We weld thin steel tubes along a lapped seam and supply our plants with complete robotic seam welding cells.
Each cell is a six-axis robot arm on a pedestal beside a resistance seam welder.

1. Volume: 60 cells a year.
2. Work: steel tubes that arrive rolled, lapped and tacked. Bore 55.4 to 55.8 mm, wall up to 0.75 mm, seam up to 1,400 mm.
3. Weld procedure: 2.4 kN on the seam and 10 kA, for a 30 s pass in every 100 s.
4. The arm moves tube magazines. It carries 210 kg, gripper included, with the centre of mass 240 mm ahead of the tool face. The tool face follows ISO 9409-1-125.
5. The wrist reaches 2.4 m from the arm's upright axis, in every direction, with no blind sector and with mechanical end stops. A quarter turn under full load takes at most 3 s.
6. The welder, with everything on it, stays within 3.6 m long, 2.0 m wide and 2.8 m high. No lift exceeds 3 t.
7. A fork truck must be able to lift the arm off its pedestal. Its tines are 150 × 60 mm, 650 mm apart between centres.
8. Tubes are loaded by hand. Hands must be clear whenever anything closes, and a stop at the loading end must halt welder and arm.
9. The wrist takes the knocks. It must come off as a unit, without taking the rest of the arm apart.
10. Services: 400 V three-phase, air at 6 bar, cooling water at 3 bar. Indoors, with weld spatter.
11. Our controls contractor supplies the arm's cabinet, the fence and the gripper.
12. Works cost: €140,000 a cell, without the contractor's items.
13. The maker builds special machines. Its plate-cutting table is 1.25 m wide, and its lathe takes 500 mm between centres.

---

## What the brief loads

The arm's worst case is full stretch. I use links of 1,150 and 1,200 mm on a shoulder set 350 mm forward, so the wrist reaches 2,700 mm. The extra reach brings the flange to 2.9 m; as drawn, the welder's loading end lies 3.0 m away.

At the shoulder (A2), the payload alone asks 210 × 9.81 × 2.805 m = 5,780 N m. The links bring that to about 10,900 N m, an estimate.

The welder's worst case is 2.4 kN on a bar thin enough to pass through a 55.4 mm bore. The current is equivalent to 10 kA × √0.3 = 5.5 kA without end.

## Layouts weighed

| Question | Option | At the brief's limits | Result |
|---|---|---|---|
| What moves along the seam? | Tube | 1.4 + 1.4 m swept, plus a 0.59 m transformer housing, leaves 0.2 m for both ends | Rejected |
| | Wheel head | 1.6 m travel on a 3.2 m skid | Chosen |
| Current to the head | Flexible band | 1,100 mm² at 5 A/mm²: 10 kg of copper a metre, dragged by the head | Rejected |
| | Busbar and sliding brush | Brush rated 7.5 kA without end | Chosen |
| Shoulder load | Motor alone | 10,900 N m against 6,800 | Rejected |
| | Motor and gas-loaded cylinder | 5,100 N m left | Chosen |
| Wrist motors | At the wrist | 30 kg moved 1.5 m out adds 440 N m to A3 and leaves it 7% | Rejected |
| | Behind the elbow | Needs three nested shafts | Chosen |

## Holding 210 kg at full stretch

The balancing cylinder has a 60 mm bore and a 40 mm rod, so 1,571 mm² of oil area. At 184 bar it pulls 28.9 kN on a 201 mm lever: 5,800 N m. A2 can then use the same motor as A1 and A3. The cost aim decides this: three large motors are alike, and the small wrist motor also drives the weld head.

| Axis | Asked | Rated |
|---|---|---|
| A1 | 3,500 kg m² (estimate) × 0.70 rad/s² = 2,450 N m | 17.5 × 0.85 × 257 = 3,800 N m at 70°/s |
| A2 | 5,100 N m | 30 × 0.85 × 267 = 6,800 N m |
| A3 | 3,410 from payload + 700 from the arm (estimate) = 4,100 N m | 4,900 N m |
| A4, A5 | 210 × 9.81 × 0.455 = 940 N m, plus the wrist's own weight | 1,400 N m |
| A6 | load off its axis | 800 N m, or 380 mm of offset |

All six use bought cycloidal reducers, whose main bearings carry the links. The forearm is aluminium because each kilogram at its middle costs A2 14 N m.

## Turning past a full circle

A fixed stop would blind the sector it fills. Instead, a sleeve on the turning column pushes a dog along a short rod, and the dog meets a buffer at 187° either way. Working range is ±185°. Motor and signal cables rise through a 100 mm tube on the axis, where 600 mm of them twist by about 310° a metre.

## A wrist that draws off

The three shafts are 40, 25 and 15 mm in diameter, one inside another. Their front ends are pressed into the wrist; their rear ends slide in splined wheels that stay in the forearm with their own bearings and seals. Once the A4 reducer's oil is drained and the hose arm is unclamped from the tool flange, twelve M10 screws release the wrist.

The plain shafts are 0.9 to 1.25 m long, too long for the lathe. They are sawn from ground stock, and each spline is cut on a short end that is welded on.

## Pressing on a 55 mm bar

The mandrel is a copper-chromium-zirconium bar, 55 mm outside with a 15 mm water bore. Held only at its root, it would bend more than 120 mm under 2.4 kN at the start of the seam (F L³/3EI, L = 2,070 mm). Two air-lifted cradles therefore prop it through the tube wall, 1,200 mm apart. Between them it gives about 1.2 mm, which the air-loaded wheel follows.

Each cradle lifts 3,150 N, against 2,700 N from the wheel and part of the mandrel's 0.45 kN weight. If one bore all of that weight, nothing would be left, so the lift is to be tested at the lowest air pressure; a cradle that yields needs a stronger cylinder.

At 6 bar, a 63 mm cylinder gives only 1,870 N. An 80 mm one would do, but its body needs about 47 mm beside the ram's axis and the head has 43. I keep 63 mm and boost the air to 10 bar.

The wheel hangs 290 mm in front of the beam's middle, so it twists the beam. A closed box, 320 × 125 mm with 20 mm faces and 12 mm chords, is about 90 times as stiff in twist as the same section without its back; three windows in each chord cost some of that.

## Current without burnt bearings

Current runs from transformer to busbar, copper track, brush, hanger, wheel, work and mandrel. At the wheel it crosses a slit silver cone that carries no weld force; two bearings with ceramic balls take the force and no current. Both sides are insulated from the frame, and one bond earths the mandrel's terminal.

## Making 60 a year

| Pieces | Material | Process | What it asks |
|---|---|---|---|
| Base, carousel, link arm, wrist neck | Ductile iron | Sand casting, machining | 2° draft, 3 mm stock on faces |
| Forearm, swing frame | Aluminium A356 | Sand casting, milling | The same |
| Pedestal, skid, table, columns, beam | S235 | Plate and box section, welded | Ground seats on pedestal top and beam |
| Spur gears, wrist shafts | 42CrMo4 | Turned and hobbed; shafts sawn | Spur flanks ground outside |
| Wheel, axle, hanger, mandrel | CuCr1Zr | Turned, milled or sawn | Drilled ways, a bore or a recess for water |
| Hoods and housing shells | Sheet steel | Laser-cut, bent | Screwed seams |

At 60 a year, sand patterns cost far less than metal dies for castings this large. The pedestal's floor ring is 1,380 mm wide, more than the cutting table, so it is cut as two halves.

Bought: motors, reducers, bevel gears, bearings, rails, ball screw, air cylinders, transformer, inverter and accumulators.

## Lines, assembly and service

The arm's cables loop at shoulder and elbow in conduit. The welder's air and water lines roll along the beam in another conduit.

The pedestal is anchored first; then come column, link arm and forearm. The wrist is built on a bench and slid in, the wrist motors follow, then the counterbalance and cables. The welder goes up as skid, table, columns, beam, busbar, carriage and head. The wheel's screws face away from the columns, so a worn wheel comes off on the open side.

## Check against the brief

1. **Volume:** patterns and weldments suit 60 a year.
2. **Tubes:** size and seam length met, with 1,600 mm travel. Another bore needs another mandrel. A tube too short to cover both cradles needs the bare one's height reset, which is to be tested. To be welded from its very end, a tube must stop at the near cradle's middle and lie on half its saddle; that and the weld's quality are to be tested.
3. **Weld:** force not yet shown: I count on 2,950 of the cylinder's 3,110 N, and less at most 510 N of brush spring that leaves 2,440 N, before the ram's weight helps. It must be measured with a dressed-down wheel; if it falls short, the brush needs softer springs. Current met by rating: 90 kVA at 9 V is 10 kA at half duty. The head runs at 150 mm/s and needs 47. Heating is to be tested.
4. **Payload and flange:** payload met at rest on every axis by the torques above; fast moves are to be tested. Flange met: 160 mm spigot, 80 mm bore and M10 threads on a 125 mm circle. With A5 past 90°, the hose arm limits A6.
5. **Reach and turn:** the arm alone meets both, with 2,700 mm and ±185°; about 2,450 N m asked against 3,800 for the quarter turn. In the cell the reach is missed towards the welder, whose panel comes within 1.2 m of A1, and the cabinet must keep the arm clear of it. The welder must be anchored farther out, clear of the wrist at 2.4 m and of the gripper; how far, and at what angle to keep its loading end in the gripper's reach, is to be worked out with the gripper's size, and it takes floor space. Stops take jogging speed only, and their buffers are renewed after a hit. A loaded arm at full speed could break them, so the cabinet must slow each axis to jogging speed ahead of its stop by a safety-rated function, which the resolver board must support.
6. **Size and lift:** met, about 3.2 × 1.75 × 2.5 m. The heaviest lift is the welder, estimated at 2.5 to 2.6 t.
7. **Fork truck:** met, 165 × 75 mm openings at 650 mm.
8. **Hand loading:** met in layout: two buttons must be held, and either emergency stop halts both machines. How soon wheel and cradles stop once a button is let go is to be measured; if a hand can get there first, the buttons must move farther off. As drawn, the operator stands 3.1 m from A1, and a gripper can reach that far, so the fence and interlock are essential.
9. **Wrist:** met. Shaft whirl is estimated clear of running speed and is to be tested.
10. **Services:** met: 400 V, 6 bar air with a booster, and water. Cooling flow is to be tested. Spatter is only partly answered: bellows and covers shield screw and rails, but the wheel's water hoses run bare and need spatter-proof sleeves.
11. **Contractor's items:** left out; sockets and an interlock cable are provided.
12. **Cost:** not costed. Shared motors, sand castings and plain plate serve it. The parts list must be priced before patterns are ordered.
13. **Maker's limits:** met by the split ring and the welded spline ends, except for the mandrel's water bore. At 2,340 mm it is too deep for the lathe, so it must be drilled outside or the bar bought hollow.

## Open points

The model that follows doesn't have these yet:

- Slowing ahead of the stops, with a resolver board to suit: holds up release.
- Sleeves on the wheel's water hoses: hold up release of the welder's lines.
- The welder's new place: holds up release of the cell's layout, not of the welder's parts.

design.py (build123d, millimetres) builds the pieces and their assembly, and ends with product, the parts list, where each made piece names the folder of its shop programs. Its other words: bodies: what moves as one, the first standing still; joins: how the copies of a body hold; joints: a tree, each at 0 in the pose drawn; stops: copies that meet at the end of a range; loops: pins that close a linkage; couples: gears, screws, belts and cables; followers: pushed along until they touch; springs: their two ends; cables: drawn only; order: each copy with the way it comes from, and how far; show: about six seconds of the product at work; stands: false if it is held, hung or bolted down; mounted: what a wall, door or bench holds; slings: cloth or cord fast to two bodies; yearly: how many are made in a year; spec: the ratings, loads, sizes and flows of such a product; drives: what moves each axis; tools: tool points with their payload; harnesses: wires and cables with their ends, holds and runs, cut to length. Part 1 of 7:

FILE: design.py
"""Robotic seam welding cell: a 210 kg six-axis arm on a pedestal, and a travelling-head seam welder."""
import functools
import math
from bisect import bisect
from collections import namedtuple
from itertools import accumulate

from build123d import *


X, Y, Z = Vector(1, 0, 0), Vector(0, 1, 0), Vector(0, 0, 1)
CUT = Mode.SUBTRACT
PITCH = {3: 0.5, 4: 0.7, 5: 0.8, 6: 1, 8: 1.25, 10: 1.5, 12: 1.75, 16: 2, 20: 2.5, 24: 3}
CLEAR = {3: 3.4, 4: 4.5, 5: 5.5, 6: 6.6, 8: 9, 10: 11, 12: 13.5, 16: 17.5, 20: 22, 24: 25}
CAP_HEAD = {3: (5.5, 2.5), 4: (7, 3), 5: (8.5, 4), 6: (10, 5), 8: (13, 6), 10: (16, 8), 12: (18, 10), 16: (24, 14), 20: (30, 17)}  # ISO 4762: head, key
WASHER = {16: (17, 30, 3), 24: (25, 44, 4)}  # ISO 7089: bore, outside, thickness
HEAVY_WASHER = {6: (6.4, 17, 3), 8: (8.4, 21, 4), 10: (10.5, 25, 4), 12: (13, 30, 6)}  # DIN 7349
SPRING_WASHER = {6: (6.4, 14, 1.5), 8: (8.4, 18, 2), 10: (10.5, 23, 2.5), 12: (13, 29, 3)}  # DIN 6796
STOCK, DRAFT = 3, 2  # on castings: machining stock, and degrees of draft
SKIM = 0.5  # is ground off the seats of a weldment

Bolts = namedtuple("Bolts", "count circle size")
Holes = namedtuple("Holes", "at way d depth kind through sink pitch", defaults=("drill", True, None, None))  # sink: a counterbore's diameter and depth; without depth, a countersink
Seat = namedtuple("Seat", "on d height cored fit", defaults=(0, False))  # a round milled face or bore that stands on a plane; a fit has a lead-in
Pocket = namedtuple("Pocket", "on corners height")
Motor = namedtuple("Motor", "title side length spigot bolts shaft reach key kg")
Reducer = namedtuple("Reducer", "title ratio flange flange_h nose spigot spigot_h carrier height pilot bore case_bolts out_bolts through kg pin mark")  # kg: case, carrier, input, a main bearing
Pin = namedtuple("Pin", "d length r")  # the dowel that clocks a link on its reducer
Bearing = namedtuple("Bearing", "title bore outside width")
Seal = namedtuple("Seal", "bore outside width")
Gear = namedtuple("Gear", "module teeth")

# ---------------------------------------------------------------- sizes of the arm
# The arm's own frames have x forward, y to its left and z up from the mounting face.
HEADING, POSE_A2, POSE_A3, POSE_A5 = -87, -133, 155, -108
RANGES = {"A1": (-185, 185), "A2": (-140, -5), "A3": (-120, 155), "A4": (-350, 350), "A5": (-125, 125), "A6": (-350, 350)}
SHOULDER_X, SHOULDER_Z, LINK_L, ELBOW_DROP, ARM_L, HAND_L = 350, 675, 1150, 41, 1200, 215

PEDESTAL_H, FLOOR_D, FLOOR_BORE, FLOOR_T, TOP_D, TOP_BORE, TOP_T = 560, 1380, 860, 25, 1110, 300, 29.7
DRUM_FLATS, DRUM_T, DRUM_BEND, ANCHOR_R = 1000, 10, 16, 630
DRUM_H = PEDESTAL_H - TOP_T - FLOOR_T

BASE_L, BASE_W, BASE_CORNER, BASE_RELIEF, BASE_T, BASE_H, BASE_ROOF = 830, 740, 130, 8, 35, 260, 228
FOOT_BOLTS = [(sx * x, sy * y) for x, y in ((368, 215), (285, 318)) for sx in (1, -1) for sy in (1, -1)]
FOOT_PINS = [(335, 275), (-335, -275)]
TOWER_BACK, TOWER_FRONT, TOWER_W, TOWER_H = -408, -246, 260, 330
FORK_X, FORK_Y, FORK_T, FORK_SCREW_X = 215, 325, 15, 160
FORK_FRAME, FORK_WINDOW, FORK_MIDDLE = (225, 135), (165, 75), 105
DRAG_X, DRAG_Z, DRAG_ROD_D, DRAG_TRAVEL, DRAG_BUFFER, DRAG_EARS = -218, 221, 30, 59, (46, 18), (106, 130)  # the drag stop of A1
DOG_T, DOG_HALF, DOG_FINGER, DOG_TOP, STOP_SLEEVE, BRIDGE_Z = 40, 28, 12, 58, (40, 47), 195

SKIRT_D, SKIRT_Z, TUB_FLOOR, TUB_WALL, TUB_PAD_Z = 480, 378, 467, 16, 708
A1_MOTOR_X, A1_MOTOR_Z, A2_FACE, A2_MOTOR_Y = -160, 470, 12, 23
CABLE_TUBE_D, CABLE_TUBE_BORE, CABLE_TUBE_Z = 108, 100, (232, 470)
# Rows of the sculpted castings: x, lowest and highest z, width to the left (negative) and to the right, fullness, parting.
TUB_ROWS = [(-514, 575, 695, -110, 125, 3.5, 0), (-460, 545, 704, -140, 148, 4, 0), (-400, 510, 702, -160, 155, 4, 0), (-320, 460, 698, -185, 160, 4, 0),
            (-240, 418, 700, -198, 162, 4, 0), (-90, 392, 717, -208, 150, 4, 0), (25, 390, 754, -204, 112, 3.6, 0), (115, 392, 820, -190, 78, 3.2, 0),
            (240, 402, 858, -170, 48, 2.8, 0), (357, 452, 850, -145, 32, 2.6, 0), (470, 535, 790, -100, 24, 2.4, 0)]
LINK_MID, LINK_WALL, LINK_HUB_D, LINK_HUB_OUT, LINK_PAD, LINK_PADS_X = 265, 17, 346, 185, 372, (210, 860)
LINK_ROWS = [(x, -half, half, inner, outer, 3.6, LINK_MID) for x, half, inner, outer in (
    (-30, 200, 165, 362), (50, 205, 152, 365), (120, 200, 148, 365), (220, 181, 158, 363), (360, 151, 182, 359), (520, 131, 197, 355),
    (700, 126, 206, 352), (860, 130, 212, 350), (990, 143, 216, 344), (1149, 165, 218, 320), (1315, 165, 218, 314))]
ELBOW_RECESS_D, ELBOW_WEB = 245, 32
ARM_REAR, ARM_FRONT, ARM_FACE, ARM_WALL, ARM_PAD_Z, ARM_PADS_X = -172, 772, 140, 14, 170, (-125, 207)
ARM_ROWS = [(-130, -201, 146, -129, 129, 4.5, 0), (-40, -201, 152, -130, 130, 4.2, 0), (60, -195, 149, -129, 129, 3.6, 0), (176, -181, 131, -125, 125, 2.9, 0),
            (333, -163, 97, -118, 118, 2.3, 0), (544, -156, 74, -115, 115, 2.05, 0), (700, -158, 76, -117, 117, 2.05, 0), (ARM_FRONT + STOCK, -159, 77, -118, 118, 2.05, 0)]
GEAR_CASE = [(0, -208), (135, -203, 55), (135, 150, 55), (0, 155), (-135, 150, 55), (-135, -203, 55)]  # y, z
GEAR_WALL, MOTOR_PLATE_T = (-55, -30), 20
PLATE_SCREWS = [(s * y, z) for y, z in ((45, 138), (108, 122), (121, -50), (112, -170), (76, -191)) for s in (1, -1)]
WRIST_MOTORS = {"A4": (-64, 82), "A5": (64, 82), "A6": (0, -82)}  # y, z from the A4 axis
WRIST_D, HOUSING_L, HOUSING_BOLTS = 236, 126, Bolts(12, 168, 10)
NECK_FLANGE_D, NECK_FLANGE_T, HEAD_D, HEAD_HALF, FORK_HALF = 180, 25, 132, 52, 57
DRUM_FACE, CHEEK_FACE, CHEEK_FLOOR, SWING_FACE, CROSS_X, COVER_T, COVER_BEVEL, CHEEK_END = 135, 95, 72, 156, 112, 8, 3, 145
CHEEK = [(-112, 0, 55), (-25, -98, 85), (CHEEK_END, -56, 14), (CHEEK_END, 56, 14), (-25, 98, 85)]
COVER_SCREWS = [(x, s * z) for x, z in ((-60, 36), (0, 68), (58, 60), (108, 48)) for s in (1, -1)]
FLANGE_D, FLANGE_SPIGOT, FLANGE_PILOT, TOOL_BOLTS = 200, 160, 80, Bolts(12, 125, 10)  # ISO 9409-1-125: spigot h8, bore H7, eleven threads and a pin hole

BIG_MOTOR = Motor("AC servomotor 400 V, 5.5 kW at 3000 rpm, 30 N m and 25 A at stall (75 N m peak), 5500 rpm at most, with shaft seal, 24 V brake and resolver", 192, 290, 180, Bolts(4, 215, 12), 32, 58, 10, 25)
SMALL_MOTOR = Motor("AC servomotor 400 V, 2.5 kW at 4500 rpm, 8 N m and 9 A at stall (20 N m peak), 7000 rpm at most, with shaft seal, 24 V brake and resolver", 124, 236, 110, Bolts(4, 145, 8), 24, 50, 8, 10)
MOTOR_FLANGE_T, SOCKET_BACK, SOCKET_SPREAD, SOCKET_H = 14, 48, 20, 22
REDUCERS = {
    "A1": Reducer("hollow cycloidal reducer 500C, 4900 N m", 72, SKIRT_D, 80, 384, 408, 6, 340, SKIRT_Z - BASE_H, 200, 130, Bolts(18, 446, 16), Bolts(12, 256, 16), False, (52, 60, 8, 1.1), Pin(10, 20, 128), 80),
    "A2": Reducer("cycloidal reducer 700N, 7000 N m", 267, 395, 58, 342, 320, 8, 296, 85, 100, 52, Bolts(24, 367, 12), Bolts(12, 140, 20), True, (26, 42, 1.4, 0.5), Pin(10, 20, 83), -45),
    "A3": Reducer("cycloidal reducer 500N, 4900 N m", 252, 326, 40, 278, 270, 14, 240, 70, 130, 52, Bolts(20, 302, 12), Bolts(12, 186, 16), False, (15, 25, 3, 0.28), Pin(10, 20, 93), 90),
    "A4": Reducer("hollow cycloidal reducer 140C, 1400 N m", 81, WRIST_D, 31, 196, 194, 5, 176, 66, 120, 62, Bolts(12, 216, 10), Bolts(12, 150, 10), False, (5.5, 10, 1.1, 0.16), Pin(10, 20, 75), 90),
    "A5": Reducer("cycloidal reducer 140N, 1400 N m", 81, WRIST_D, 22, 194, 180, 5, 150, 105, 90, 42, Bolts(12, 215, 8), Bolts(12, 111, 10), True, (9, 11, 1.1, 0.38), Pin(6, 16, 55), None),
    "A6": Reducer("flat cycloidal reducer 80F, 800 N m", 93, 206, 23, 170, 132, 15, 124, 39, 50, 26, Bolts(8, 188, 8), Bolts(12, 100, 8), False, (5.5, 3.8, 0.17, 0.07), Pin(6, 16, 33), 45)}
PILOT_H, FIT = 4, 0.04  # spigots are this much under their bores

# Gearing. The spur teeth run at up to 19 m/s: they are hobbed, induction hardened, and sent out to have their flanks ground to ISO 1328 grade 6.
A1_PINION, A1_WHEEL, A1_TEETH_Z = Gear(2.5, 28), Gear(2.5, 100), (386, 408)
WRIST_PINIONS = {"A4": Gear(2, 28), "A5": Gear(2, 28), "A6": Gear(2, 31)}
WRIST_WHEELS = {"A4": Gear(2, 76), "A5": Gear(2, 76), "A6": Gear(2, 51)}
WHEEL_FRONT, WHEEL_FACE, HUB_L, PINION_GAP = {"A4": -58, "A5": -95, "A6": -132}, 14, 12, 6
SHAFTS = {"A4": (40, 30, ARM_L - 280), "A5": (25, 17, ARM_L - 195), "A6": (15, 0, ARM_L - 13)}  # outside, bore, front end
# The shafts' front ends are pressed into the wrist on two flats. Their rear ends slide into the wheels on splines, so that the wrist draws off with its shafts.
FLATS, SOCKET_L, GEAR_PRESS = {15: 14, 25: 22, 40: 36}, 25, 0.02
SPLINES, SPLINE_PLAY, HOB_ROOM = {"A4": 38, "A5": 25, "A6": 15}, 0.03, 12  # the A4 spline passes inside the free lip of the wrist housing's seal
BIG_BEVEL, SMALL_BEVEL, BEVEL_NOSE, BEVEL_BACK = Gear(2.5, 28), Gear(2, 18), 13, 30
CROSS_GEAR, IDLER, TRAIN_Y, CROSS_END, BACKLASH = Gear(2, 20), Gear(2, 36), (76, 88), 92, 0.05
B6910, B6906, B6905, B6904, B16005 = (Bearing(f"deep-groove ball bearing {number}", *sizes) for number, *sizes in (  # open, as they run in oil
    (6910, 50, 72, 12), (6906, 30, 47, 9), (6905, 25, 42, 9), (6904, 20, 37, 9), (16005, 25, 47, 8)))
B6201, B3208 = Bearing("BEARING 6201", 12, 32, 10), Bearing("sealed 2RS double-row angular-contact ball bearing 3208", 40, 80, 30.2)
B6202, B6302 = Bearing("sealed 2RS deep-groove ball bearing 6202", 15, 35, 11), Bearing("sealed 2RS deep-groove ball bearing 6302", 15, 42, 13)
QUILLS = {"A4": (B6910, Seal(50, 65, 8)), "A5": (B6906, Seal(30, 42, 5)), "A6": (B6904, Seal(20, 32, 5))}  # what each wheel's quill runs in
SEAL_ROOM = {axis: seal.width + 0.5 for axis, (_, seal) in QUILLS.items()}
HOUSING_SEAL, NECK_SEAL, CHEEK_SEAL = Seal(40, 62, 7), Seal(30, 42, 6), Seal(30, 43, 5)
NECK_BEARING_X, SHIM_T = -132, 1
BEVEL_BEARING = BEVEL_BACK + SHIM_T  # a shim behind each mitre gear sets its mesh, and leads its thrust to the bearing

# Counterbalance: x runs along the rod from the rear pivot.
PIVOT, ROD_EYE, PIVOT_FACE = (-444, 630), (18, 210), 222.8
EYE_D, EYE_W, PIVOT_D, PIVOT_SEAT_D, ROD_PIN_D, EAR_OUT, EAR_GAP = 140, 84, 50, 45, 40, 62, 56
HK5024, HK4020 = Bearing("sealed needle bearing HK5024-2RS", PIVOT_D, 58, 24), Bearing("sealed needle bearing HK4020-2RS", ROD_PIN_D, 47, 20)
BARREL_D, BARREL_BORE, BARREL_X, ROD_D = 80, 60, (62, 388), 40
MANIFOLD_X, MANIFOLD_T, MANIFOLD_HALF, BOTTLE_Z, BOTTLE_D, GAUGE_Z = 322, 40, 140, 105, 125, 72
ROD_L, ROD_STUD, ROD_EYE_L, PISTON_T, GLAND_END = 413, 28, 78, 28, 414

# Cable set and hose package
WRIST_HOSE_D, HOSE_D, CONDUIT_D, LOOP_D, MAINS_D, PAIR_D, WATER_PAIR_D = 66, 55, 43, 33, 27, 20, 16
CLAMP_SCREW = {HOSE_D: 50, CONDUIT_D: 42, LOOP_D: 35, MAINS_D: 33, PAIR_D: 30, WATER_PAIR_D: 28}
CARRIER_T, CARRIER_FRONT, BOX_X, BOX_W, BOX_H, BOX_AXIS = 8, 690, (250, 630), 150, 140, 95

# ---------------------------------------------------------------- sizes of the welder
# Its frame has x across, y along the seam from the near end
WELDER_AT = (2195, -2500)
SKID_W, SKID_L, SKID_TUBE, SKID_FOOT_T, SKID_FEET_Y, PLATE_T = 1070, 3200, 100, 40, (70, 1750, 3130), 20
DECK_Z = SKID_FOOT_T + SKID_TUBE + PLATE_T
TABLE_X, TABLE_W, TABLE_Z, TABLE_TUBE, TABLE_BAY, TABLE_Y = -160, 680, 950, 70, 1200, 75
COLUMN_X, COLUMN_SIZE, COLUMNS_Y, FRAME_H = 325, (160, 200), (180, 2380), 2240
BEAM_X, BEAM_Y, BEAM_H, COLUMN_HEAD_T = (105, 230), (40, 2520), 320, 15
BEAM_Z = FRAME_H - BEAM_H / 2
RAIL_Z, RAIL_Y, RAIL_PITCH, BLOCK_H, BLOCK_Y = 118, (200, 2220), 60, 40, 70
SEAT_X, CARRIAGE_T = BEAM_X[0] + SKIM, PLATE_T - SKIM  # rails, brackets and blocks lie on faces that are ground after welding
SCREW_X, SCREW_BEARINGS_Y, TRAVEL_MOTOR_Y, TRAVEL, SCREW_LEAD = 12, (250, 2150), 2270, 1600, 25
BELLOWS_X, BELLOWS_Z, PLEAT, PLEATS, CUFF, BELLOWS_FRAME, CARRIAGE_HOOD, SHEET_T = (-60, 85), (-203, 187), 26, 44, 16, (24, 4), 80, 2
SEAM_X, HEAD_Y, HEAD_Z, HEAD_BACK, HEAD_HALF_Y, RAM_D, RAM_STROKE = -125, 400, (1741, 1988), -62, 70, 50, 70
RAM_RESERVE = 13  # stroke that is left with a new wheel on the work: 8 for dressing it down to 114, 1.2 for the mandrel's sag, 0.7 for sheet of 0.4, and 3 to spare
RAM_LIFT = RAM_STROKE - RAM_RESERVE
WHEEL_D, WHEEL_T, MANDREL_D, MANDREL_Z, MANDREL_Y = 130, 10, 55, 1315, (300, 2640)
WORK_T = 0.75  # the thickest sheet. This mandrel takes tubes of 55.4 to 55.8 bore, which the wheel and the saddles press onto it within their spring
WHEEL_Z = MANDREL_Z + MANDREL_D / 2 + 2 * WORK_T + WHEEL_D / 2  # two sheets pass between wheel and mandrel
BUSBAR_X, BUSBAR_Z, BUSBAR_T, GIRDER_Z = (-15, 230), 1500, 12, 1430
TRACK_X, TRACK_Y, TRACK_T, FOIL_T = (-5, 115), (270, 2450), 8, 1  # the brush's copper track on the busbar
CRADLES_Y, ROLLER_D, ROLLER_X, ROLLER_UP, SADDLE_UP, CRADLE_STROKE, LIFT_STROKE = (400, 1600), 40, 38, 65, 67, 45, 50
CRADLE_Z = MANDREL_Z - MANDREL_D / 2 - WORK_T - SADDLE_UP - CRADLE_STROKE  # raised, the saddles lie one sheet under the straight mandrel
HOUSING_X, HOUSING_Y, HOUSING_Z, WALL_T = (-450, 120), (2560, 3150), 1520, 15
HOOD_X, HOOD_DEPTH, HOOD_H, HOOD_T = (-472, 18), 330, 605, 3
PENDANT_X, PENDANT_Y, PENDANT_Z, PENDANT_SIZE, PENDANT_TURN = -875, 2640, 1880, (290, 170, 385), -28
VALVES_AT, CHAIN_X, CHAIN_Z = ((-195, 490), (-195, 1040)), 167.5, 2380


# ---------------------------------------------------------------- sketches and features
def facing(way, x=0, y=0, z=0):
    """The plane through a point that looks along an axis."""
    return Plane((x, y, z), x_dir=Y if way.X else X, z_dir=way)


def rectangle(x0, x1, y0, y1, r=0):
    return [(x0, y0, r), (x1, y0, r), (x1, y1, r), (x0, y1, r)]


def centred(w, h, r=0, x=0, y=0):
    return rectangle(x - w / 2, x + w / 2, y - h / 2, y + h / 2, r)


def polar(r, degrees, x=0, y=0):
    return x + r * math.cos(math.radians(degrees)), y + r * math.sin(math.radians(degrees))


def grid(xs, ys):
    return [(x, y) for x in xs for y in ys]


def ring(bolts):
    return [polar(bolts.circle / 2, (k + 0.5) * 360 / bolts.count) for k in range(bolts.count)]


def chamfered(corners):
    """Corners (x, y, size): a negative size is a chamfer, and becomes two corners."""
    out = []
    for k, (x, y, *size) in enumerate(corners):
        if size and size[0] < 0:
            for u, v, *_ in (corners[k - 1], corners[(k + 1) % len(corners)]):
                share = -size[0] / math.hypot(u - x, v - y)
                out.append((x + (u - x) * share, y + (v - y) * share, 0))
        else:
            out.append((x, y, size[0] if size else 0))
    return out


def outline(corners):
    """A sketch through corners (x, y, radius)."""
    corners = chamfered(corners)
    if sum(a[0] * b[1] - a[1] * b[0] for a, b in zip(corners, corners[1:] + corners[:1])) < 0:
        corners.reverse()
    with BuildSketch() as sketch:
        Polygon(*[c[:2] for c in corners], align=None)
        for x, y, r in corners:
            if r:
                fillet(sketch.vertices().sort_by_distance((x, y, 0))[0], r)
    return sketch.sketch


def disc(d, *centres):
    with BuildSketch() as sketch:
        with Locations(*(centres or [(0, 0)])):
            Circle(d / 2)
    return sketch.sketch


def prism(shape, z0, z1, on=Plane.XY, mode=Mode.ADD, taper=0):
    """Extrudes a sketch, or corners, from z0 to z1 above a plane."""
    sketch = outline(shape) if isinstance(shape, list) else shape
    faces = [face if z1 > z0 else -face for face in (on.offset(z0) * sketch).faces()]
    extrude(faces, abs(z1 - z0), dir=on.z_dir * math.copysign(1, z1 - z0), taper=taper, mode=mode)


def spun(profile, on=Plane.XY, mode=Mode.ADD):
    """Revolves corners (radius, height, fillet) about a plane's normal."""
    revolve((Plane(on.origin, on.x_dir, -on.y_dir) * outline(profile)).faces(), Axis(on.origin, on.z_dir), mode=mode)


def sleeve(bore, d, z0, z1, edge=0):
    """The profile of a ring or, without a bore, of a pin."""
    inner = -edge if bore else 0
    return [(bore / 2, z0, inner), (d / 2, z0, -edge), (d / 2, z1, -edge), (bore / 2, z1, inner)]


def drilled(on, points, d, depth, kind="drill", through=True, sink=None, pitch=None):
    """Holes that enter a plane from the side that it looks to."""
    return Holes([on.from_local_coords(p) for p in points], -on.z_dir, d, depth, kind, through, sink, pitch)


def tapped(on, points, size, depth, through=False, pitch=None):
    return drilled(on, points, size, depth, "tap", through, None, pitch or PITCH[size])


def cleared(on, points, size, depth, sink=None):
    return drilled(on, points, CLEAR[size], depth, sink=sink)


def radial(on, r, degrees, z=0):
    """The plane that looks outward from a point on a cylinder about a plane's normal."""
    return Plane(on.location * Rot(Z=degrees) * facing(X, r, 0, z).location)


def pin_hole(on, unit):
    return drilled(on, [(unit.pin.r, 0)], unit.pin.d, unit.pin.length / 2 + 1, "ream", False)


def mastering_dot(on):
    return drilled(on, [(0, 0)], 2, 3, through=False)


def drill_depth(holes):
    """How deep the drill's full diameter goes in a blind hole."""
    return holes.depth + {"tap": 2.5 * (holes.pitch or 0), "ream": 1, "drill": 0}[holes.kind]


def drill_size(holes):
    if holes.kind == "drill":
        return holes.d
    size = holes.d - (holes.pitch if holes.kind == "tap" else 0.2 if holes.d <= 13 else 0.5)
    return round(size + 0.001, 1) if size <= 13 else round(size * 2) / 2


def drill(groups):
    """Cuts groups of holes; blind ones end in the drill's point."""
    for holes in groups.values():
        r, core, deep = holes.d / 2, (drill_size(holes) if holes.kind == "tap" else holes.d) / 2, drill_depth(holes)
        rim, step = (holes.sink[0] / 2, holes.sink[1]) if holes.sink else (r, 0)
        mouth = [(rim, 0), (rim, step), (r, step)] if step else [(rim, 0), (r, rim - r)] if holes.sink else [(r, 0)]
        end = [(0, holes.depth)] if holes.through else [(core, holes.depth), (core, deep)] * (core < r) + [(0, deep + 0.6 * core)]
        with BuildPart(mode=Mode.PRIVATE) as tool:
            spun([(0, 0), *mouth, (r, holes.depth), *end])
        add([Plane(at, z_dir=holes.way) * tool.part.solid() for at in holes.at], mode=CUT)


def machine(cuts):
    """Cuts the milled faces, bores and pockets of a piece."""
    for cut in cuts.values():
        if isinstance(cut, Pocket):
            prism(cut.corners, 0, cut.height, cut.on, CUT)
        else:
            r, h = cut.d / 2, cut.height
            spun([(0, 0), (r, 0), *([(r, h - 0.6), (r + 0.6, h)] if cut.fit else [(r, h)]), (0, h)], cut.on, CUT)


def turned(profile, holes=None):
    with BuildPart() as piece:
        spun(profile)
        drill(holes or {})
    return piece.part


def plate(shape, thickness, holes=None, windows=()):
    with BuildPart() as piece:
        prism(shape, 0, thickness)
        for window in windows:
            prism(window, 0, thickness, mode=CUT)
        drill(holes or {})
    return piece.part


def milled(piece, sketch, thickness):
    with BuildPart() as part:
        prism(sketch, 0, thickness)
        machine(CUTS.get(piece, {}))
        if bore := BORES.get(piece):
            spun([(0, bore[0][1]), *bore, (0, bore[-1][1])], mode=CUT)
        drill(HOLES.get(piece, {}))
    return part.part


def flank(module, count, thinner, tip=1.0, root=1.25):
    """Radius and half angle of a 20 degree involute tooth: at its root, and at three places up its flank."""
    pitch = module * count / 2
    base = pitch * math.cos(math.radians(20))
    involute = lambda r: math.tan(math.acos(base / r)) - math.acos(base / r)
    half = lambda r: math.degrees((math.pi * module / 2 - thinner) / (2 * pitch) + involute(pitch) - involute(max(r, base)))
    low, high = pitch - root * module, pitch + tip * module
    start = max(low, base)
    return [(r, half(r)) for r in (low, start, (start + high) / 2, high)]


@functools.cache
def toothed(gear, thinner=BACKLASH, tip=1.0, root=1.25):
    steps = flank(*gear, thinner, tip, root)
    (low, foot), (high, land), step = steps[0], steps[3], 360 / gear.teeth
    with BuildLine() as tooth:
        for side in (-1, 1):
            points = [polar(r, side * half) for r, half in steps]
            ThreePointArc(*points[1:])
            if steps[1][0] > low:
                Line(*points[:2])
        ThreePointArc(*[polar(high, side * land) for side in (-1, 0, 1)])
        ThreePointArc(*[polar(low, a) for a in (foot, step / 2, step - foot)])
    return Sketch([Face(Wire([edge.rotate(Axis.Z, k * step) for k in range(gear.teeth) for edge in tooth.edges()]))])


def tip_d(gear):
    return gear.module * (gear.teeth + 2)


def spline(d):
    """The involute spline of module 1 on a shaft."""
    return Gear(1, round(d) - 2)


def spline_bore(d):
    """A hub's spline: it centres on the shaft's tips."""
    return toothed(spline(d), -0.06, 1.0, 1.0)


def sliding_spline(d):
    """A hub's spline that centres on the flanks."""
    return toothed(spline(d), 0, 1.1, 1.05)


def cut_teeth(gear, z0, z1, thinner=BACKLASH):
    prism(disc(tip_d(gear) + 4) - toothed(gear, thinner, 1.05), z0, z1, mode=CUT)


def meshed(angle, first, second, toward):
    """The angle at which a gear's teeth fall between those of the first, from which it lies in the direction toward."""
    return toward + 180 + 180 / second.teeth - (angle - toward) * first.teeth / second.teeth


def flatted(d, play=0.0):
    """The bore for a shaft with two flats."""
    return disc(d + play) & outline(centred(2 * d, FLATS[d] + max(play, 0)))


def flats(d, end, stop):
    """The two flats from a shaft's end to stop."""
    past = end + math.copysign(12, end - stop)
    return {f"flat {k + 1} at {end}": Pocket(Plane(way * (FLATS[d] / 2), Z, way), rectangle(*sorted((past, stop)), -22, 22, 9), (d - FLATS[d]) / 2) for k, way in enumerate((Y, -Y))}


def section(x, y0, y1, z0, z1, power, mid, slope):
    """The outline of a casting across x. power: 2 is an ellipse, 6 nearly square. Both halves lean in from the parting at mid."""
    y, half, edges = (y0 + y1) / 2, (y1 - y0) / 2, []
    for high in (z1 - mid, z0 - mid):
        lean = min(slope * abs(high), 0.6 * half)
        turns = [k * math.pi / 400 for k in range(401)]
        rise = [abs(math.sin(t)) ** (2 / power) if 0 < k < 400 else 0 for k, t in enumerate(turns)]
        fine = [Vector(x, y + (half - lean * r) * math.copysign(abs(math.cos(t)) ** (2 / power), math.cos(t)), mid + high * r) for t, r in zip(turns, rise)]
        run = [0, *accumulate((b - a).length for a, b in zip(fine, fine[1:]))]
        spots = [(bisect(run, s := run[-1] * k / 12) - 1, s) for k in range(1, 12)]
        points = [fine[0], *(fine[i] + (fine[i + 1] - fine[i]) * ((s - run[i]) / (run[i + 1] - run[i])) for i, s in spots), fine[-1]]
        ways = [Vector(0, -lean, way * high).normalized() * (run[-1] / 12) for way in (1, -1)]
        edges.append(Edge.make_spline(points, ways, parameters=list(range(13)), scale=False))
    return Wire(edges)


def rounded(row, depth, how):
    """Rows that close an end over depth: as a "dome", or as a "barrel" about the pull."""
    x, y0, y1, z0, z1, power, mid = row
    y, out = (y0 + y1) / 2, []
    for f in (0.12, 0.2, 0.3, 0.4, 0.5, 0.6, 0.7, 0.8, 0.87, 0.93, 0.97, 0.99, 1):
        fz = f if how == "dome" else 1 - (1 - f) ** 4 * 1.3
        out.append((x + depth * (1 - math.sqrt(1 - f * f)), y + (y0 - y) * f, y + (y1 - y) * f, mid + (z0 - mid) * fz, mid + (z1 - mid) * fz, power, mid))
    return out


def even(rows, count=32):
    """Rows at even steps, on curves that pass through the given ones without overshooting."""
    steps = [math.hypot(b[0] - a[0], max(abs(v - u) for u, v in zip(a[1:5], b[1:5]))) for a, b in zip(rows, rows[1:])]
    rates = [[(v - u) / h for u, v in zip(a, b)] for a, b, h in zip(rows, rows[1:], steps)]
    slopes = [rates[0], *([2 * p * q / (p + q) if p * q > 0 else 0 for p, q in zip(a, b)] for a, b in zip(rates, rates[1:])), rates[-1]]
    out = []
    for i in range(count):
        s, k = i * sum(steps) / (count - 1), 0
        while k < len(steps) - 1 and s > steps[k]:
            s, k = s - steps[k], k + 1
        t, h = s / steps[k], steps[k]
        out.append([(1 + 2 * t) * (1 - t) ** 2 * a + t * (1 - t) ** 2 * h * p + t * t * (3 - 2 * t) * b + t * t * (t - 1) * h * q
                    for a, b, p, q in zip(rows[k], rows[k + 1], slopes[k], slopes[k + 1])])
    return out


def sculpted(rows, wall=0, start=None, end=None):
    """A smooth solid lofted through rows, to be pulled along y; with a wall, the room inside it."""
    neighbours = lambda items: [(items[max(k - 1, 0)], items[min(k + 1, len(items) - 1)]) for k in range(len(items))]
    rows = [(r[0], *(r[i] + wall * math.hypot(1, (b[i] - a[i]) / (b[0] - a[0])) * (1 if i % 2 else -1) for i in range(1, 5)), *r[5:])
            for r, (a, b) in zip(rows, neighbours(rows))]
    if start:
        rows = rounded(rows[0], *start) + rows[1:]
    if end:
        rows = rows[:-1] + rounded(rows[-1], -end[0], end[1])[::-1]
    rows = even(rows)
    steep = [min(math.hypot(1, max(abs(b[1] - a[1]), abs(b[2] - a[2])) / (b[0] - a[0])), 4) for a, b in neighbours(rows)]
    return Solid.make_loft([Plane.XZ * section(*r, math.tan(math.radians(DRAFT)) * s) for r, s in zip(rows, steep)])


def boss(d, z0, z1, on, edge=3):
    """A drafted round boss that is d across at its top, z1."""
    spun([(0, z0), (d / 2 + abs(z1 - z0) * math.tan(math.radians(DRAFT)), z0), (d / 2, z1, edge), (0, z1)], on)


# ---------------------------------------------------------------- standard parts
def hexagon(flats):
    return [polar(flats / math.sqrt(3), 60 * k) for k in range(6)]


@functools.cache
def make_cap_screw(size, length):
    head, key = CAP_HEAD[size]
    with BuildPart() as screw:
        spun([(0, -length), (size / 2, -length, -0.6), (size / 2, 0), (head / 2, 0), (head / 2, size, -0.08 * size), (0, size)])
        prism(hexagon(key), 0.45 * size, size, mode=CUT)
    return screw.part


def make_countersunk_screw(size, length):
    """ISO 10642."""
    with BuildPart() as screw:
        spun([(0, -length), (size / 2, -length, -0.6), (size / 2, -0.62 * size), (1.12 * size, 0), (0, 0)])
        prism(hexagon(4), -2.5, 0, mode=CUT)
    return screw.part


def make_hex_bolt(length):
    """ISO 4017 M24."""
    with BuildPart() as bolt:
        spun([(0, -length), (12, -length, -0.6), (12, 0), (0, 0)])
        prism(hexagon(36), 0, 15)
    return bolt.part


def make_nut(size, flats, height):
    return plate(hexagon(flats), height, windows=[disc(size)])


def make_set_screw(size, length):
    with BuildPart() as screw:
        spun(sleeve(0, size, -length, 0, 0.6))
        prism(hexagon(size / 2), -size / 2, 0, mode=CUT)
    return screw.part


def make_plug():
    """DIN 908 M12 x 1.5."""
    with BuildPart() as plug:
        spun([(0, -12), (6, -12, -1), (6, 0), (8.5, 0), (8.5, 3, -0.5), (0, 3)])
        prism(hexagon(6), -4, 3, mode=CUT)
    return plug.part


def make_grease_nipple():
    """DIN 71412 A M8 x 1."""
    with BuildPart() as nipple:
        spun([(0, -5.5), (4, -5.5, -0.6), (4, 0), (2.4, 3), (2.4, 5.5), (3.25, 6.5), (2, 9.5), (0, 9.5)])
        prism(hexagon(9), 0, 3)
    return nipple.part


def make_sword_pin():
    """Its upper half is relieved on both sides, so that it locates only along y."""
    with BuildPart() as pin:
        spun([(0, 0), (10.02, 0, -0.3), (10.02, 25), (10, 25), (10, 50, -0.3), (0, 50)])
        prism(disc(30) - outline([(0, -13), (8, 0), (0, 13), (-8, 0)]), 25, 50, mode=CUT)
    return pin.part


def make_ring(bore, d, width):
    """A bush, washer or spacer; without a bore, a dowel."""
    return turned(sleeve(bore, d, 0, width, 0.3))


def make_bearing_ring(bearing, outer):
    """A locating bearing's balls are drawn as a rib on the inner ring; the seats are drawn with their interference."""
    split, middle = bearing.bore / 2 + 0.16 * (bearing.outside - bearing.bore) + 0.05 * outer, bearing.width / 2
    seat, rib = bearing.outside / 2 + 0.006 if outer else bearing.bore / 2 - 0.005, 0.25 * bearing.width
    balls = [(split, middle - rib), (split + rib, middle), (split, middle + rib)] if "ball" in bearing.title else []
    return turned([(seat, 0, -0.3), (split, 0), *balls, (split, bearing.width), (seat, bearing.width, -0.3)])


def make_lip_seal(bore, d, width):
    """It is drawn free: its lip inside the shaft's diameter, its rim over the bore's."""
    r, rim = bore / 2, d / 2 + 0.15
    return turned([(r + 1, 0), (rim, 0), (rim, width), (rim - 1.5, width), (rim - 1.5, 2), (r + 2.5, 2), (r + 2.5, width - 1), (r - 0.6, width - 1), (r - 0.6, width - 2.5)])


def make_o_ring(bore, cord):
    with BuildPart() as seal:
        Torus((bore + cord) / 2, cord / 2)
    return seal.part


def make_circlip(groove, d, thickness):
    return plate(disc(d), thickness, windows=[disc(groove), rectangle(0, d, -1.5, 1.5)])


HOLES, CUTS, PROFILES, GROOVES = {}, {}, {}, {}  # by piece: its holes, its milled faces, the profile that it is turned to, and its grooves (diameter, start, width)
BORES = {}  # by piece: the bore that is turned in a milled block, from its mouth inward
ORIGIN = [(0, 0)]


# ---------------------------------------------------------------- pedestal and fork pockets
A1, A2, A3, A4, A5, A6 = REDUCERS.values()
HOLES["floor_flange"] = {"anchors": cleared(facing(Z, z=FLOOR_T), [polar(ANCHOR_R, a) for a in (45, 135)], 24, FLOOR_T)}
HOLES["pedestal_top"] = {"base bolts": tapped(facing(Z, z=TOP_T), FOOT_BOLTS, 24, TOP_T, True), "pins": drilled(facing(Z, z=TOP_T), FOOT_PINS, 20, TOP_T, "ream")}
HOLES["fork_foot"] = {"screws": cleared(facing(Z, z=FORK_T), grid((-FORK_SCREW_X, FORK_SCREW_X), [0]), 16, FORK_T)}


def make_floor_flange():
    # Two halves, as the ring is wider than the cutting table
    return plate(disc(FLOOR_D), FLOOR_T, HOLES["floor_flange"], [disc(FLOOR_BORE), rectangle(-FLOOR_D, FLOOR_D, -FLOOR_D, 0)])


def make_pedestal_wall():
    """Half of the eight-sided drum."""
    def side(flats, bend):
        return [(flats / 2, 0), *[(*polar(flats / 2 / math.cos(math.pi / 8), 22.5 + 45 * k), bend) for k in range(4)], (-flats / 2, 0)]
    return plate(side(DRUM_FLATS, DRUM_BEND + DRUM_T) + side(DRUM_FLATS - 2 * DRUM_T, DRUM_BEND)[::-1], DRUM_H)


def make_pedestal_top():
    return plate(disc(TOP_D), TOP_T, HOLES["pedestal_top"], [disc(TOP_BORE)])


def make_fork_frame():
    half, low, high = FORK_FRAME[0] / 2, FORK_MIDDLE - FORK_FRAME[1] / 2, FORK_MIDDLE + FORK_FRAME[1] / 2
    side = [(38, 0), (55, low, 10), (half, low, 18), (half, high, 18)]
    return plate(side + [(-x, *rest) for x, *rest in side[::-1]], FORK_T, windows=[centred(*FORK_WINDOW, 12, y=FORK_MIDDLE)])


def make_fork_foot():
    return plate(centred(2 * FORK_X + 50, 80, 8), FORK_T, HOLES["fork_foot"])


def make_fork_tie():
    return plate(centred(2 * FORK_X - FORK_T, 64), FORK_T, windows=[disc(30, *grid((-FORK_SCREW_X, FORK_SCREW_X), [0]))])


# ---------------------------------------------------------------- base
TOWER_X = (TOWER_BACK + TOWER_FRONT) / 2
LID_SCREWS = grid((TOWER_X - 57, TOWER_X + 57), (-105, 105))
PANEL = Plane((TOWER_BACK, 0, BASE_RELIEF), -Y, Vector(-1, 0, math.tan(math.radians(DRAFT))))  # the tower's sloping back
PANEL_SCREWS, PANEL_OUTLINE, PANEL_WINDOW = grid((-96, 96), (50, 175, 300)), rectangle(-106, 106, 34, 314, 8), rectangle(-84, 84, 48, 296, 12)
GASKET_T, PANEL_T, MOTOR_SOCKET_AT, DATA_SOCKET_AT, EARTH_AT, BOARD_AT = 2, 5, (0, 80), (-58, 135), (58, 135), (0, 232)
BASE_CLAMP, TOWER_CLAMP, AIR_INLETS = facing(-Z, -205, 0, 178), facing(Z, -286, 0, 30), grid((-14, 14), [128])
BOARD_SIZE, BOARD_T, BOARD_SCREWS, BOARD_STANDOFF = (150, 100), 1.6, grid((-69, 0, 69), (-44, 44)), 10
SOCKET_SCREWS = grid((-65, 65), (MOTOR_SOCKET_AT[1] - 16, MOTOR_SOCKET_AT[1] + 16))  # size 24B bulkhead housing
FEET = [[(sx * x, sy * y, r) for x, y, r in ((225, 165, 30), (411, 165, 12), (411, 366, BASE_CORNER), (225, 366, 12))] for sx in (1, -1) for sy in (1, -1)]
CUTS["base"] = {
    **{f"foot {k + 1}": Pocket(facing(-Z), centred(200, 215, 11, x, y), STOCK) for k, (x, y) in enumerate(grid((-318, 318), (-266, 266)))},
    **{f"spot face {k + 1}": Seat(facing(Z, *xy, BASE_T - 2), 48, 2) for k, xy in enumerate(FOOT_BOLTS)},
    "gate": Pocket(facing(-Z, z=BASE_T), rectangle(BASE_L / 2 - 1.5, BASE_L / 2 + 40, -45, 45, 11), BASE_T + STOCK),
    "reducer face": Seat(facing(Z, z=BASE_H), 350, STOCK, 116),
    "reducer pilot": Seat(facing(Z, z=BASE_H - PILOT_H - 1), A1.pilot, PILOT_H + 1, 116, True),
    "seal seat": Seat(facing(Z, z=BASE_H - PILOT_H - 13), 130, 12, 116, True)}
A1_DRAIN, DRAIN_R, DRAG_EAR_TOP = radial(Plane.XY, 174, 90, 242), 76, DRAG_Z + DRAG_ROD_D / 2 + 10
HOLES["base"] = {
    "base bolts": cleared(facing(Z, z=BASE_T - 2), FOOT_BOLTS, 24, BASE_T - 2),
    "pins": drilled(facing(Z, z=BASE_T), FOOT_PINS, 20.03, BASE_T, "ream"),
    "reducer screws": cleared(facing(-Z, z=BASE_ROOF), ring(A1.out_bolts), 16, BASE_H - BASE_ROOF),
    "reducer pin": pin_hole(facing(Z, z=BASE_H), A1), "mark": mastering_dot(radial(Plane.XY, 173, -90, BASE_H - 5)),
    "oil way": drilled(A1_DRAIN, ORIGIN, 10.5, A1_DRAIN.origin.Y - DRAIN_R + 2, through=False), "oil plug": tapped(A1_DRAIN, ORIGIN, 12, 15, True, 1.5),
    "drain": drilled(CUTS["base"]["reducer pilot"].on, [(0, DRAIN_R)], 8, 12),
    "stop rod": drilled(facing(Y, DRAG_X, DRAG_EARS[1] + 2, DRAG_Z), ORIGIN, DRAG_ROD_D + 0.5, 2 * DRAG_EARS[1] + 4),
    "set screw": tapped(facing(Z, DRAG_X, 0, DRAG_EAR_TOP), grid([0], (-sum(DRAG_EARS) / 2, sum(DRAG_EARS) / 2)), 6, 11, True),
    "fork pockets": tapped(facing(Z, z=BASE_T), grid((-FORK_SCREW_X, FORK_SCREW_X), (-FORK_Y, FORK_Y)), 16, BASE_T - BASE_RELIEF, True),
    "lid": tapped(facing(Z, z=TOWER_H), LID_SCREWS, 6, 14),
    "hose clamp": tapped(TOWER_CLAMP, grid([0], (-CLAMP_SCREW[PAIR_D], CLAMP_SCREW[PAIR_D])), 8, 12),
    "cable clamp": tapped(BASE_CLAMP, grid([0], (-CLAMP_SCREW[MAINS_D], CLAMP_SCREW[MAINS_D])), 8, 17, True),
    "connector plate": tapped(PANEL, PANEL_SCREWS, 6, 14)}
HOLES["tower_lid"] = {"screws": cleared(facing(Z, z=5), LID_SCREWS, 6, 5)}
HOLES["connector_plate"] = {
    "screws": cleared(facing(Z, z=PANEL_T), PANEL_SCREWS, 6, PANEL_T),
    "motor socket": tapped(facing(Z, z=PANEL_T), SOCKET_SCREWS, 4, PANEL_T, True),
    "data socket": tapped(facing(Z, z=PANEL_T), [DATA_SOCKET_AT], 20, PANEL_T, True, 1),
    "earth stud": tapped(facing(Z, z=PANEL_T), [EARTH_AT], 8, PANEL_T, True),
    "air inlets": tapped(facing(Z, z=PANEL_T), AIR_INLETS, 14, PANEL_T, True, 1),
    "board": tapped(facing(Z, *BOARD_AT, PANEL_T), BOARD_SCREWS, 3, PANEL_T, True)}


@functools.cache
def base_outside():
    with BuildPart() as base:
        prism(centred(BASE_L, BASE_W, BASE_CORNER), BASE_RELIEF, BASE_T, taper=DRAFT)
        for foot in FEET:
            prism(foot, BASE_RELIEF, -STOCK, taper=DRAFT)
        spun([(0, BASE_T - 2), (282, BASE_T - 2), (180, 100, 130), (172, BASE_H + STOCK), (0, BASE_H + STOCK)])
        prism(rectangle(TOWER_BACK, TOWER_FRONT, -TOWER_W / 2, TOWER_W / 2, 20), BASE_RELIEF, TOWER_H, taper=DRAFT)
        prism(rectangle(-300, -100, -105, 105, 20), BASE_RELIEF, BRIDGE_Z, taper=DRAFT)
        prism(centred(96, sum(DRAG_EARS) + 10, 12, DRAG_X - 15), BASE_RELIEF, BRIDGE_Z, taper=DRAFT)
        for side in (1, -1):  # the drag stop's ears
            prism(centred(100, DRAG_EARS[1] - DRAG_EARS[0] + 15, 12, DRAG_X - 15, side * sum(DRAG_EARS) / 2), BASE_RELIEF, DRAG_EAR_TOP, taper=DRAFT)
    return base.part


@functools.cache
def base_room():
    with BuildPart() as room:
        spun([(0, -25), (253, -25), (255, BASE_RELIEF), (255, 26), (161, 88, 110), (153, BASE_ROOF, 6), (60, BASE_ROOF), (60, BASE_H + STOCK), (58, BASE_H + 40), (0, BASE_H + 40)])
        prism(centred(106, 180, 16, TOWER_X), 30, TOWER_H + 10)
        prism(rectangle(-84, 84, 30, 178, 14), TOWER_X, -100, Plane.YZ)
        prism(PANEL_WINDOW, -45, 10, PANEL)
    return room.part


def make_base():
    with BuildPart() as base:
        add(base_outside())
        add(base_room(), mode=CUT)
        machine(CUTS["base"])
        drill(HOLES["base"])
    return base.part


HOLES["drag_dog"] = {"rod": drilled(facing(X, DOG_HALF, 0, DOG_T / 2), ORIGIN, DRAG_ROD_D + 0.5, 2 * DOG_HALF)}
PROFILES["stop_sleeve"] = [(CLEAR[16] / 2, 0, -0.6), (STOP_SLEEVE[0] / 2, 0, -0.6), (STOP_SLEEVE[0] / 2, STOP_SLEEVE[1], -1), (13, STOP_SLEEVE[1], -0.6), (13, 30), (CLEAR[16] / 2, 30)]


def make_drag_rod():
    return turned(sleeve(0, DRAG_ROD_D, -DRAG_EARS[1], DRAG_EARS[1]))


def make_drag_dog():
    side = [(DOG_HALF, BRIDGE_Z + 1 - DRAG_Z, 2), (DOG_HALF, DRAG_EAR_TOP - DRAG_Z - 3, 2), (DOG_FINGER, DRAG_EAR_TOP - DRAG_Z - 3, 8.5), (DOG_FINGER, DOG_TOP, 2)]
    return milled("drag_dog", side + [(-x, y, r) for x, y, r in side[::-1]], DOG_T)


def make_stop_sleeve():
    return turned(PROFILES["stop_sleeve"])


def make_tower_lid():
    return plate(centred(144, 242, 12, TOWER_X), 5, HOLES["tower_lid"])


def make_connector_plate():
    return plate(PANEL_OUTLINE, PANEL_T, HOLES["connector_plate"], [centred(112, 35, 3, *MOTOR_SOCKET_AT)])


def make_plate_gasket():
    return plate(PANEL_OUTLINE, GASKET_T, windows=[PANEL_WINDOW, disc(CLEAR[6], *PANEL_SCREWS)])


def make_motor_socket():
    """A size 24B bulkhead housing with six motor modules."""
    with BuildPart() as socket:
        prism(centred(142, 44, 4, *MOTOR_SOCKET_AT), 0, 4)
        prism(centred(120, 43, 5, *MOTOR_SOCKET_AT), 4, 29)
        prism(centred(110, 34, 3, *MOTOR_SOCKET_AT), 16, 29, mode=CUT)
        prism(centred(110, 34, 3, *MOTOR_SOCKET_AT), 0, -14)
        prism(disc(CLEAR[4], *SOCKET_SCREWS), 0, 4, mode=CUT)
    return socket.part


def make_data_socket():
    """An M23 panel socket."""
    with BuildPart() as socket:
        spun([(0, -10), (10, -10, -0.6), (10, 0), (11.5, 0), (11.5, 24), (9.5, 24), (9.5, 12), (0, 12)])
        prism(hexagon(25), 0, 5)
    return socket.part


def make_standoff():
    with BuildPart() as standoff:
        prism(hexagon(5.5), 0, BOARD_STANDOFF)
        prism(disc(3), -5, 0)
        prism(disc(3), 3, BOARD_STANDOFF, mode=CUT)
    return standoff.part


def make_resolver_board():
    return plate(centred(*BOARD_SIZE), BOARD_T, windows=[disc(3.2, *BOARD_SCREWS)])


# ---------------------------------------------------------------- carousel
SHOULDER_RIGHT, SHOULDER_LEFT = facing(-Y, SHOULDER_X, 0, SHOULDER_Z), facing(Y, SHOULDER_X, 0, SHOULDER_Z)
PIVOT_RIGHT = facing(-Y, PIVOT[0], 0, PIVOT[1])
STOP_R, BUFFER_D, BUFFER_H = 226, 36, 26
A2_BUFFERS = [Plane(SHOULDER_RIGHT.location * Rot(0, 0, turn) * facing(way, STOP_R, 0, out).location) for turn, way, out in ((-90, Y, 44), (170, -Y, 110))]
SKIRT_PAD = facing(-Y, -30, -252, 412)
BRACKET_SCREWS, A1_CASE_TURN = grid([-440], (-28, 28)), 180 / A1.case_bolts.count  # one case screw lies ahead, and carries the stop sleeve
A1_CORED, A1_SEAT_Z = A1.spigot - 10, SKIRT_Z + 16
CUTS["carousel"] = {
    "A1 face": Seat(facing(-Z, z=SKIRT_Z), SKIRT_D + 6, STOCK, A1_CORED),
    "A1 spigot": Seat(facing(-Z, z=A1_SEAT_Z), A1.spigot, A1_SEAT_Z - SKIRT_Z, A1_CORED, True),
    "cable tube": Seat(facing(-Z, z=TUB_FLOOR + 8), CABLE_TUBE_D, 30, CABLE_TUBE_D - 2 * STOCK, True),
    "A1 motor face": Pocket(facing(Z, A1_MOTOR_X, 0, A1_MOTOR_Z), centred(200, 200, 11), STOCK),
    "A1 motor spigot": Seat(facing(Z, A1_MOTOR_X, 0, A1_MOTOR_Z - 5), BIG_MOTOR.spigot, 5, 84, True),
    "bracket pad": Seat(facing(Z, -440, 0, TUB_PAD_Z), 104, 2 * STOCK),
    "A2 face": Seat(SHOULDER_RIGHT.offset(A2_FACE), A2.flange + 3, STOCK, A2.spigot - 2 * STOCK),
    "A2 spigot": Seat(SHOULDER_RIGHT.offset(A2_FACE - A2.spigot_h - 2), A2.spigot, A2.spigot_h + 2, A2.spigot - 2 * STOCK, True),
    "A2 motor spigot": Seat(SHOULDER_RIGHT.offset(-A2_MOTOR_Y - STOCK), BIG_MOTOR.spigot, A2_MOTOR_Y + STOCK + A2_FACE - A2.spigot_h - 2, 174, True),
    "pivot face": Seat(PIVOT_RIGHT.offset(PIVOT_FACE), 110, STOCK),
    "pivot bore": Seat(PIVOT_RIGHT.offset(PIVOT_FACE - 58), PIVOT_SEAT_D, 58, PIVOT_SEAT_D - 2 * STOCK, True),
    "A2 motor face": Pocket(SHOULDER_LEFT.offset(A2_MOTOR_Y), centred(200, 200, 11), STOCK)}
HOLES["carousel"] = {
    "A1 case": tapped(facing(-Z, z=SKIRT_Z).rotated((0, 0, A1_CASE_TURN)), ring(A1.case_bolts), 16, 24),
    "A1 motor": tapped(facing(Z, A1_MOTOR_X, 0, A1_MOTOR_Z), ring(BIG_MOTOR.bolts)[1:3], 12, 19),
    "A1 motor front": tapped(facing(Z, A1_MOTOR_X, 0, A1_MOTOR_Z), ring(BIG_MOTOR.bolts)[::3], 12, 25, True),
    "A2 case": tapped(SHOULDER_RIGHT.offset(A2_FACE), ring(A2.case_bolts), 12, 25),
    "A2 motor": tapped(SHOULDER_LEFT.offset(A2_MOTOR_Y), ring(BIG_MOTOR.bolts), 12, A2_MOTOR_Y + A2_FACE - A2.spigot_h - 2, True),
    "front buffer": tapped(A2_BUFFERS[0], ORIGIN, 8, 16), "rear buffer": tapped(A2_BUFFERS[1], ORIGIN, 8, 16),
    "hose holder": tapped(SKIRT_PAD, grid((-30, 30), [0]), 8, 14),
    "bracket": tapped(facing(Z, z=TUB_PAD_Z), BRACKET_SCREWS, 10, 30, True),
    "drains": drilled(facing(Z, z=TUB_FLOOR + 8), grid((-278, -298), (-50, 0, 50)), 8, 50),
    "pin knock-out": drilled(facing(Y, PIVOT[0], 160, PIVOT[1]), ORIGIN, 8, 50),
    "A2 oil plugs": tapped(SHOULDER_LEFT.offset(A2_MOTOR_Y + STOCK), [polar(118, turn) for turn in (-90, 0, 90)], 12, A2_MOTOR_Y + STOCK + A2_FACE - A2.spigot_h - 2, True, 1.5),
    "oil plug": tapped(facing(Y, 0, 252, 400), ORIGIN, 12, 15, True, 1.5),
    "oil way": drilled(facing(Y, 0, 252, 400), ORIGIN, 10.5, 62)}
PROFILES["cable_tube"] = [(CABLE_TUBE_BORE / 2, CABLE_TUBE_Z[0], -1.5), (CABLE_TUBE_D / 2 + 0.04, CABLE_TUBE_Z[0], -1), (CABLE_TUBE_D / 2 + 0.04, CABLE_TUBE_Z[1], -1), (CABLE_TUBE_BORE / 2, CABLE_TUBE_Z[1], -1.5)]

@functools.cache
def carousel_outside():
    with BuildPart() as cowl:
        spun([(0, -A2_FACE - STOCK), (202, -A2_FACE - STOCK), (203, 0), (198, 110, 300), (168, 262), (0, 262)], SHOULDER_LEFT)
        loft([SHOULDER_LEFT.offset(y) * outline([polar(r - 12, -6), (*polar(r + rise, 4), 8), (*polar(r + rise, 18), 8), polar(r - 12, 34)])
              for y, r, rise in ((-A2_FACE, 203, 16), (230, 174, 3))], ruled=True)  # the rib on its front
        prism([(128, 890), (256, 470), (300, 470), (300, 890)], 0, 600, Plane.YZ, CUT)
    with BuildPart() as carousel:
        add(sculpted(TUB_ROWS, start=(45, "dome")))
        spun([(0, SKIRT_Z - STOCK), (SKIRT_D / 2, SKIRT_Z - STOCK), (SKIRT_D / 2, 432, 30), (140, 505), (0, 505)])
        spun([(0, A2_FACE), (206, A2_FACE, 4), (216, 260), (0, 260)], SHOULDER_RIGHT, CUT)
        add(cowl.part)
        boss(100, 0, PIVOT_FACE + STOCK, PIVOT_RIGHT)
        boss(92, 660, TUB_PAD_Z + STOCK, facing(Z, -440), 0)
        prism(centred(120, 56, 16, -30, 412), 0, 252, Plane.XZ, taper=DRAFT)
        prism(centred(120, 48, 16, 10, 401), 0, -252, Plane.XZ, taper=DRAFT)
        for buffer in A2_BUFFERS:  # horns that carry the A2 buffers over the reducer
            root = buffer.origin - Y * buffer.origin.Y
            horn = Plane(root, (root - SHOULDER_RIGHT.origin).normalized(), -Y)
            side = -horn.y_dir.dot(buffer.z_dir)
            prism([(-20, 0, 3), (30, 0, 5), (12, side * 62, 60), (-36, side * 112, 3), (-42, side * 100, 3)], 0, BUFFER_D / 2 - buffer.origin.Y, horn)
            prism([(-60, 0, 5), (30, 0, 5), (12, side * 62, 60), (-60, side * 134, 5)], 0, -28, horn, taper=DRAFT)
    return carousel.part


@functools.cache
def carousel_room():
    with BuildPart() as room:
        add(sculpted([(-480, 570, 695, -112, 122, 3.5, 0), *TUB_ROWS[2:-1]], TUB_WALL))
        prism([(-490, TUB_FLOOR), (222, TUB_FLOOR, 12), (222, 400), (340, 400), (340, 600), (290, 600), (290, 900), (-490, 900)], -300, 300, Plane.XZ, Mode.INTERSECT)
        prism(disc(PIVOT_SEAT_D - 2 * STOCK), 60, PIVOT_FACE + 30, PIVOT_RIGHT)
        prism([(-385, -100, 40), (-60, -122, 40), (95, -30, 30), (95, 120, 60), (-200, 165, 200), (-385, 125, 40)], 600, 900)
        prism(centred(222, 222, 20, A1_MOTOR_X), TUB_FLOOR, 900)
        prism(centred(244, 244, 20, A1_MOTOR_X), 560, 900)
        prism(disc(450), -A2_MOTOR_Y - 5, 300, SHOULDER_RIGHT, CUT)
        spun([(0, A2_MOTOR_Y - STOCK), (172, A2_MOTOR_Y - STOCK, 8), (172, 100, 200), (146, 270), (0, 270)], SHOULDER_LEFT)
        prism(disc(260), 0, A2_MOTOR_Y + STOCK, SHOULDER_LEFT, CUT)
        prism(disc(174), -40, 40, SHOULDER_LEFT)
        prism(disc(A2.spigot - 2 * STOCK), A2_FACE - A2.spigot_h - 2, 40, SHOULDER_RIGHT)
        prism(centred(198, 198, 12, A1_MOTOR_X), 440, A1_MOTOR_Z + STOCK, mode=CUT)
        spun([(0, 340), (A1_CORED / 2, 340), (A1_CORED / 2, A1_SEAT_Z - 3), (201, A1_SEAT_Z - 1), (201, 420, 10), (165, 445, 20),
              (CABLE_TUBE_D / 2 - STOCK, 445), (CABLE_TUBE_D / 2 - STOCK, 490), (0, 490)])
        prism(disc(84, (A1_MOTOR_X + 3, 0)), 380, 490)
    return room.part


def make_carousel():
    with BuildPart() as carousel:
        add(carousel_outside())
        add(carousel_room(), mode=CUT)
        machine(CUTS["carousel"])
        drill(HOLES["carousel"])
    return carousel.part


def make_cable_tube():
    return turned(PROFILES["cable_tube"])


def make_buffer():
    return turned([(0, -12), (4, -12, -0.6), (4, 0), (BUFFER_D / 2, 0), (BUFFER_D / 2 - 1, BUFFER_H, 4), (0, BUFFER_H)])


# ---------------------------------------------------------------- link arm: x runs from A2 to A3, z to its back
LINK_A2_FACE, LINK_A3_FACE = A2_FACE + A2.height, ARM_FACE + A3.height
ELBOW_RIGHT, EAR_RIGHT = facing(-Y, LINK_L), facing(-Y, ROD_EYE[0], 0, ROD_EYE[1])
HUB_PAD, RECESS_PAD = facing(-Y, y=-LINK_HUB_OUT - 45), facing(-Y, LINK_L - 25, -LINK_A3_FACE - ELBOW_WEB)
LINK_VENT_FACES = {420: (190, 357), 660: (205, 352), 900: (214, 348)}  # x: inner and outer skin; the core's vents are plugged and painted over
LINK_VENTS = grid(LINK_VENT_FACES, (-30, 30))
CUTS["link_arm"] = {
    "A2 face": Seat(facing(Y, y=-LINK_A2_FACE), LINK_HUB_D + 4, STOCK, A2.pilot - 2 * STOCK),
    "A2 pilot": Seat(facing(Y, y=-LINK_A2_FACE - PILOT_H - 1), A2.pilot, PILOT_H + 1, A2.pilot - 10, True),
    "recess floor": Seat(ELBOW_RIGHT.offset(LINK_A3_FACE + ELBOW_WEB), ELBOW_RECESS_D - 27, STOCK),
    **{f"clamp pad {k + 1}": Pocket(facing(-Y, x, -LINK_PAD), centred(52, 144, 11), STOCK) for k, x in enumerate(LINK_PADS_X)},
    "A3 face": Seat(facing(Y, LINK_L, -LINK_A3_FACE), 262, STOCK),
    "A3 pilot": Seat(facing(Y, LINK_L, -LINK_A3_FACE - PILOT_H - 1), A3.pilot, PILOT_H + 1, 0, True)}
HOLES["link_arm"] = {
    "A2 output": tapped(facing(Y, y=-LINK_A2_FACE), ring(A2.out_bolts), 20, 35),
    "A2 pin": pin_hole(facing(Y, y=-LINK_A2_FACE), A2), "A2 mark": mastering_dot(radial(Plane.XZ, LINK_HUB_D / 2 - 1, A2.mark - 90, LINK_A2_FACE + 5)),
    "A3 pin": pin_hole(facing(Y, LINK_L, -LINK_A3_FACE), A3), "A3 mark": mastering_dot(facing(X, LINK_ROWS[-1][0], -LINK_MID)),
    "A3 output": cleared(ELBOW_RIGHT.offset(LINK_A3_FACE + ELBOW_WEB), ring(A3.out_bolts), 16, ELBOW_WEB),
    "rod pin": drilled(EAR_RIGHT.offset(LINK_MID + EAR_OUT), ORIGIN, ROD_PIN_D, 2 * EAR_OUT),
    "outer vents": drilled(Plane.XZ.offset(LINK_PAD), LINK_VENTS, 8, 50), "inner vents": drilled(facing(Y, y=-LINK_HUB_OUT), LINK_VENTS, 8, 60),
    "pin keeper": tapped(EAR_RIGHT.offset(LINK_MID + EAR_OUT), grid((-31, 31), [0]), 8, 16),
    **{f"cable clamp {k + 1}": tapped(pad, grid([0], (-CLAMP_SCREW[CONDUIT_D], CLAMP_SCREW[CONDUIT_D])), 8, 12) for k, pad in enumerate((HUB_PAD, RECESS_PAD))},
    "hose clamps": tapped(Plane.XZ.offset(LINK_PAD), grid(LINK_PADS_X, (-CLAMP_SCREW[HOSE_D], CLAMP_SCREW[HOSE_D])), 8, 14)}
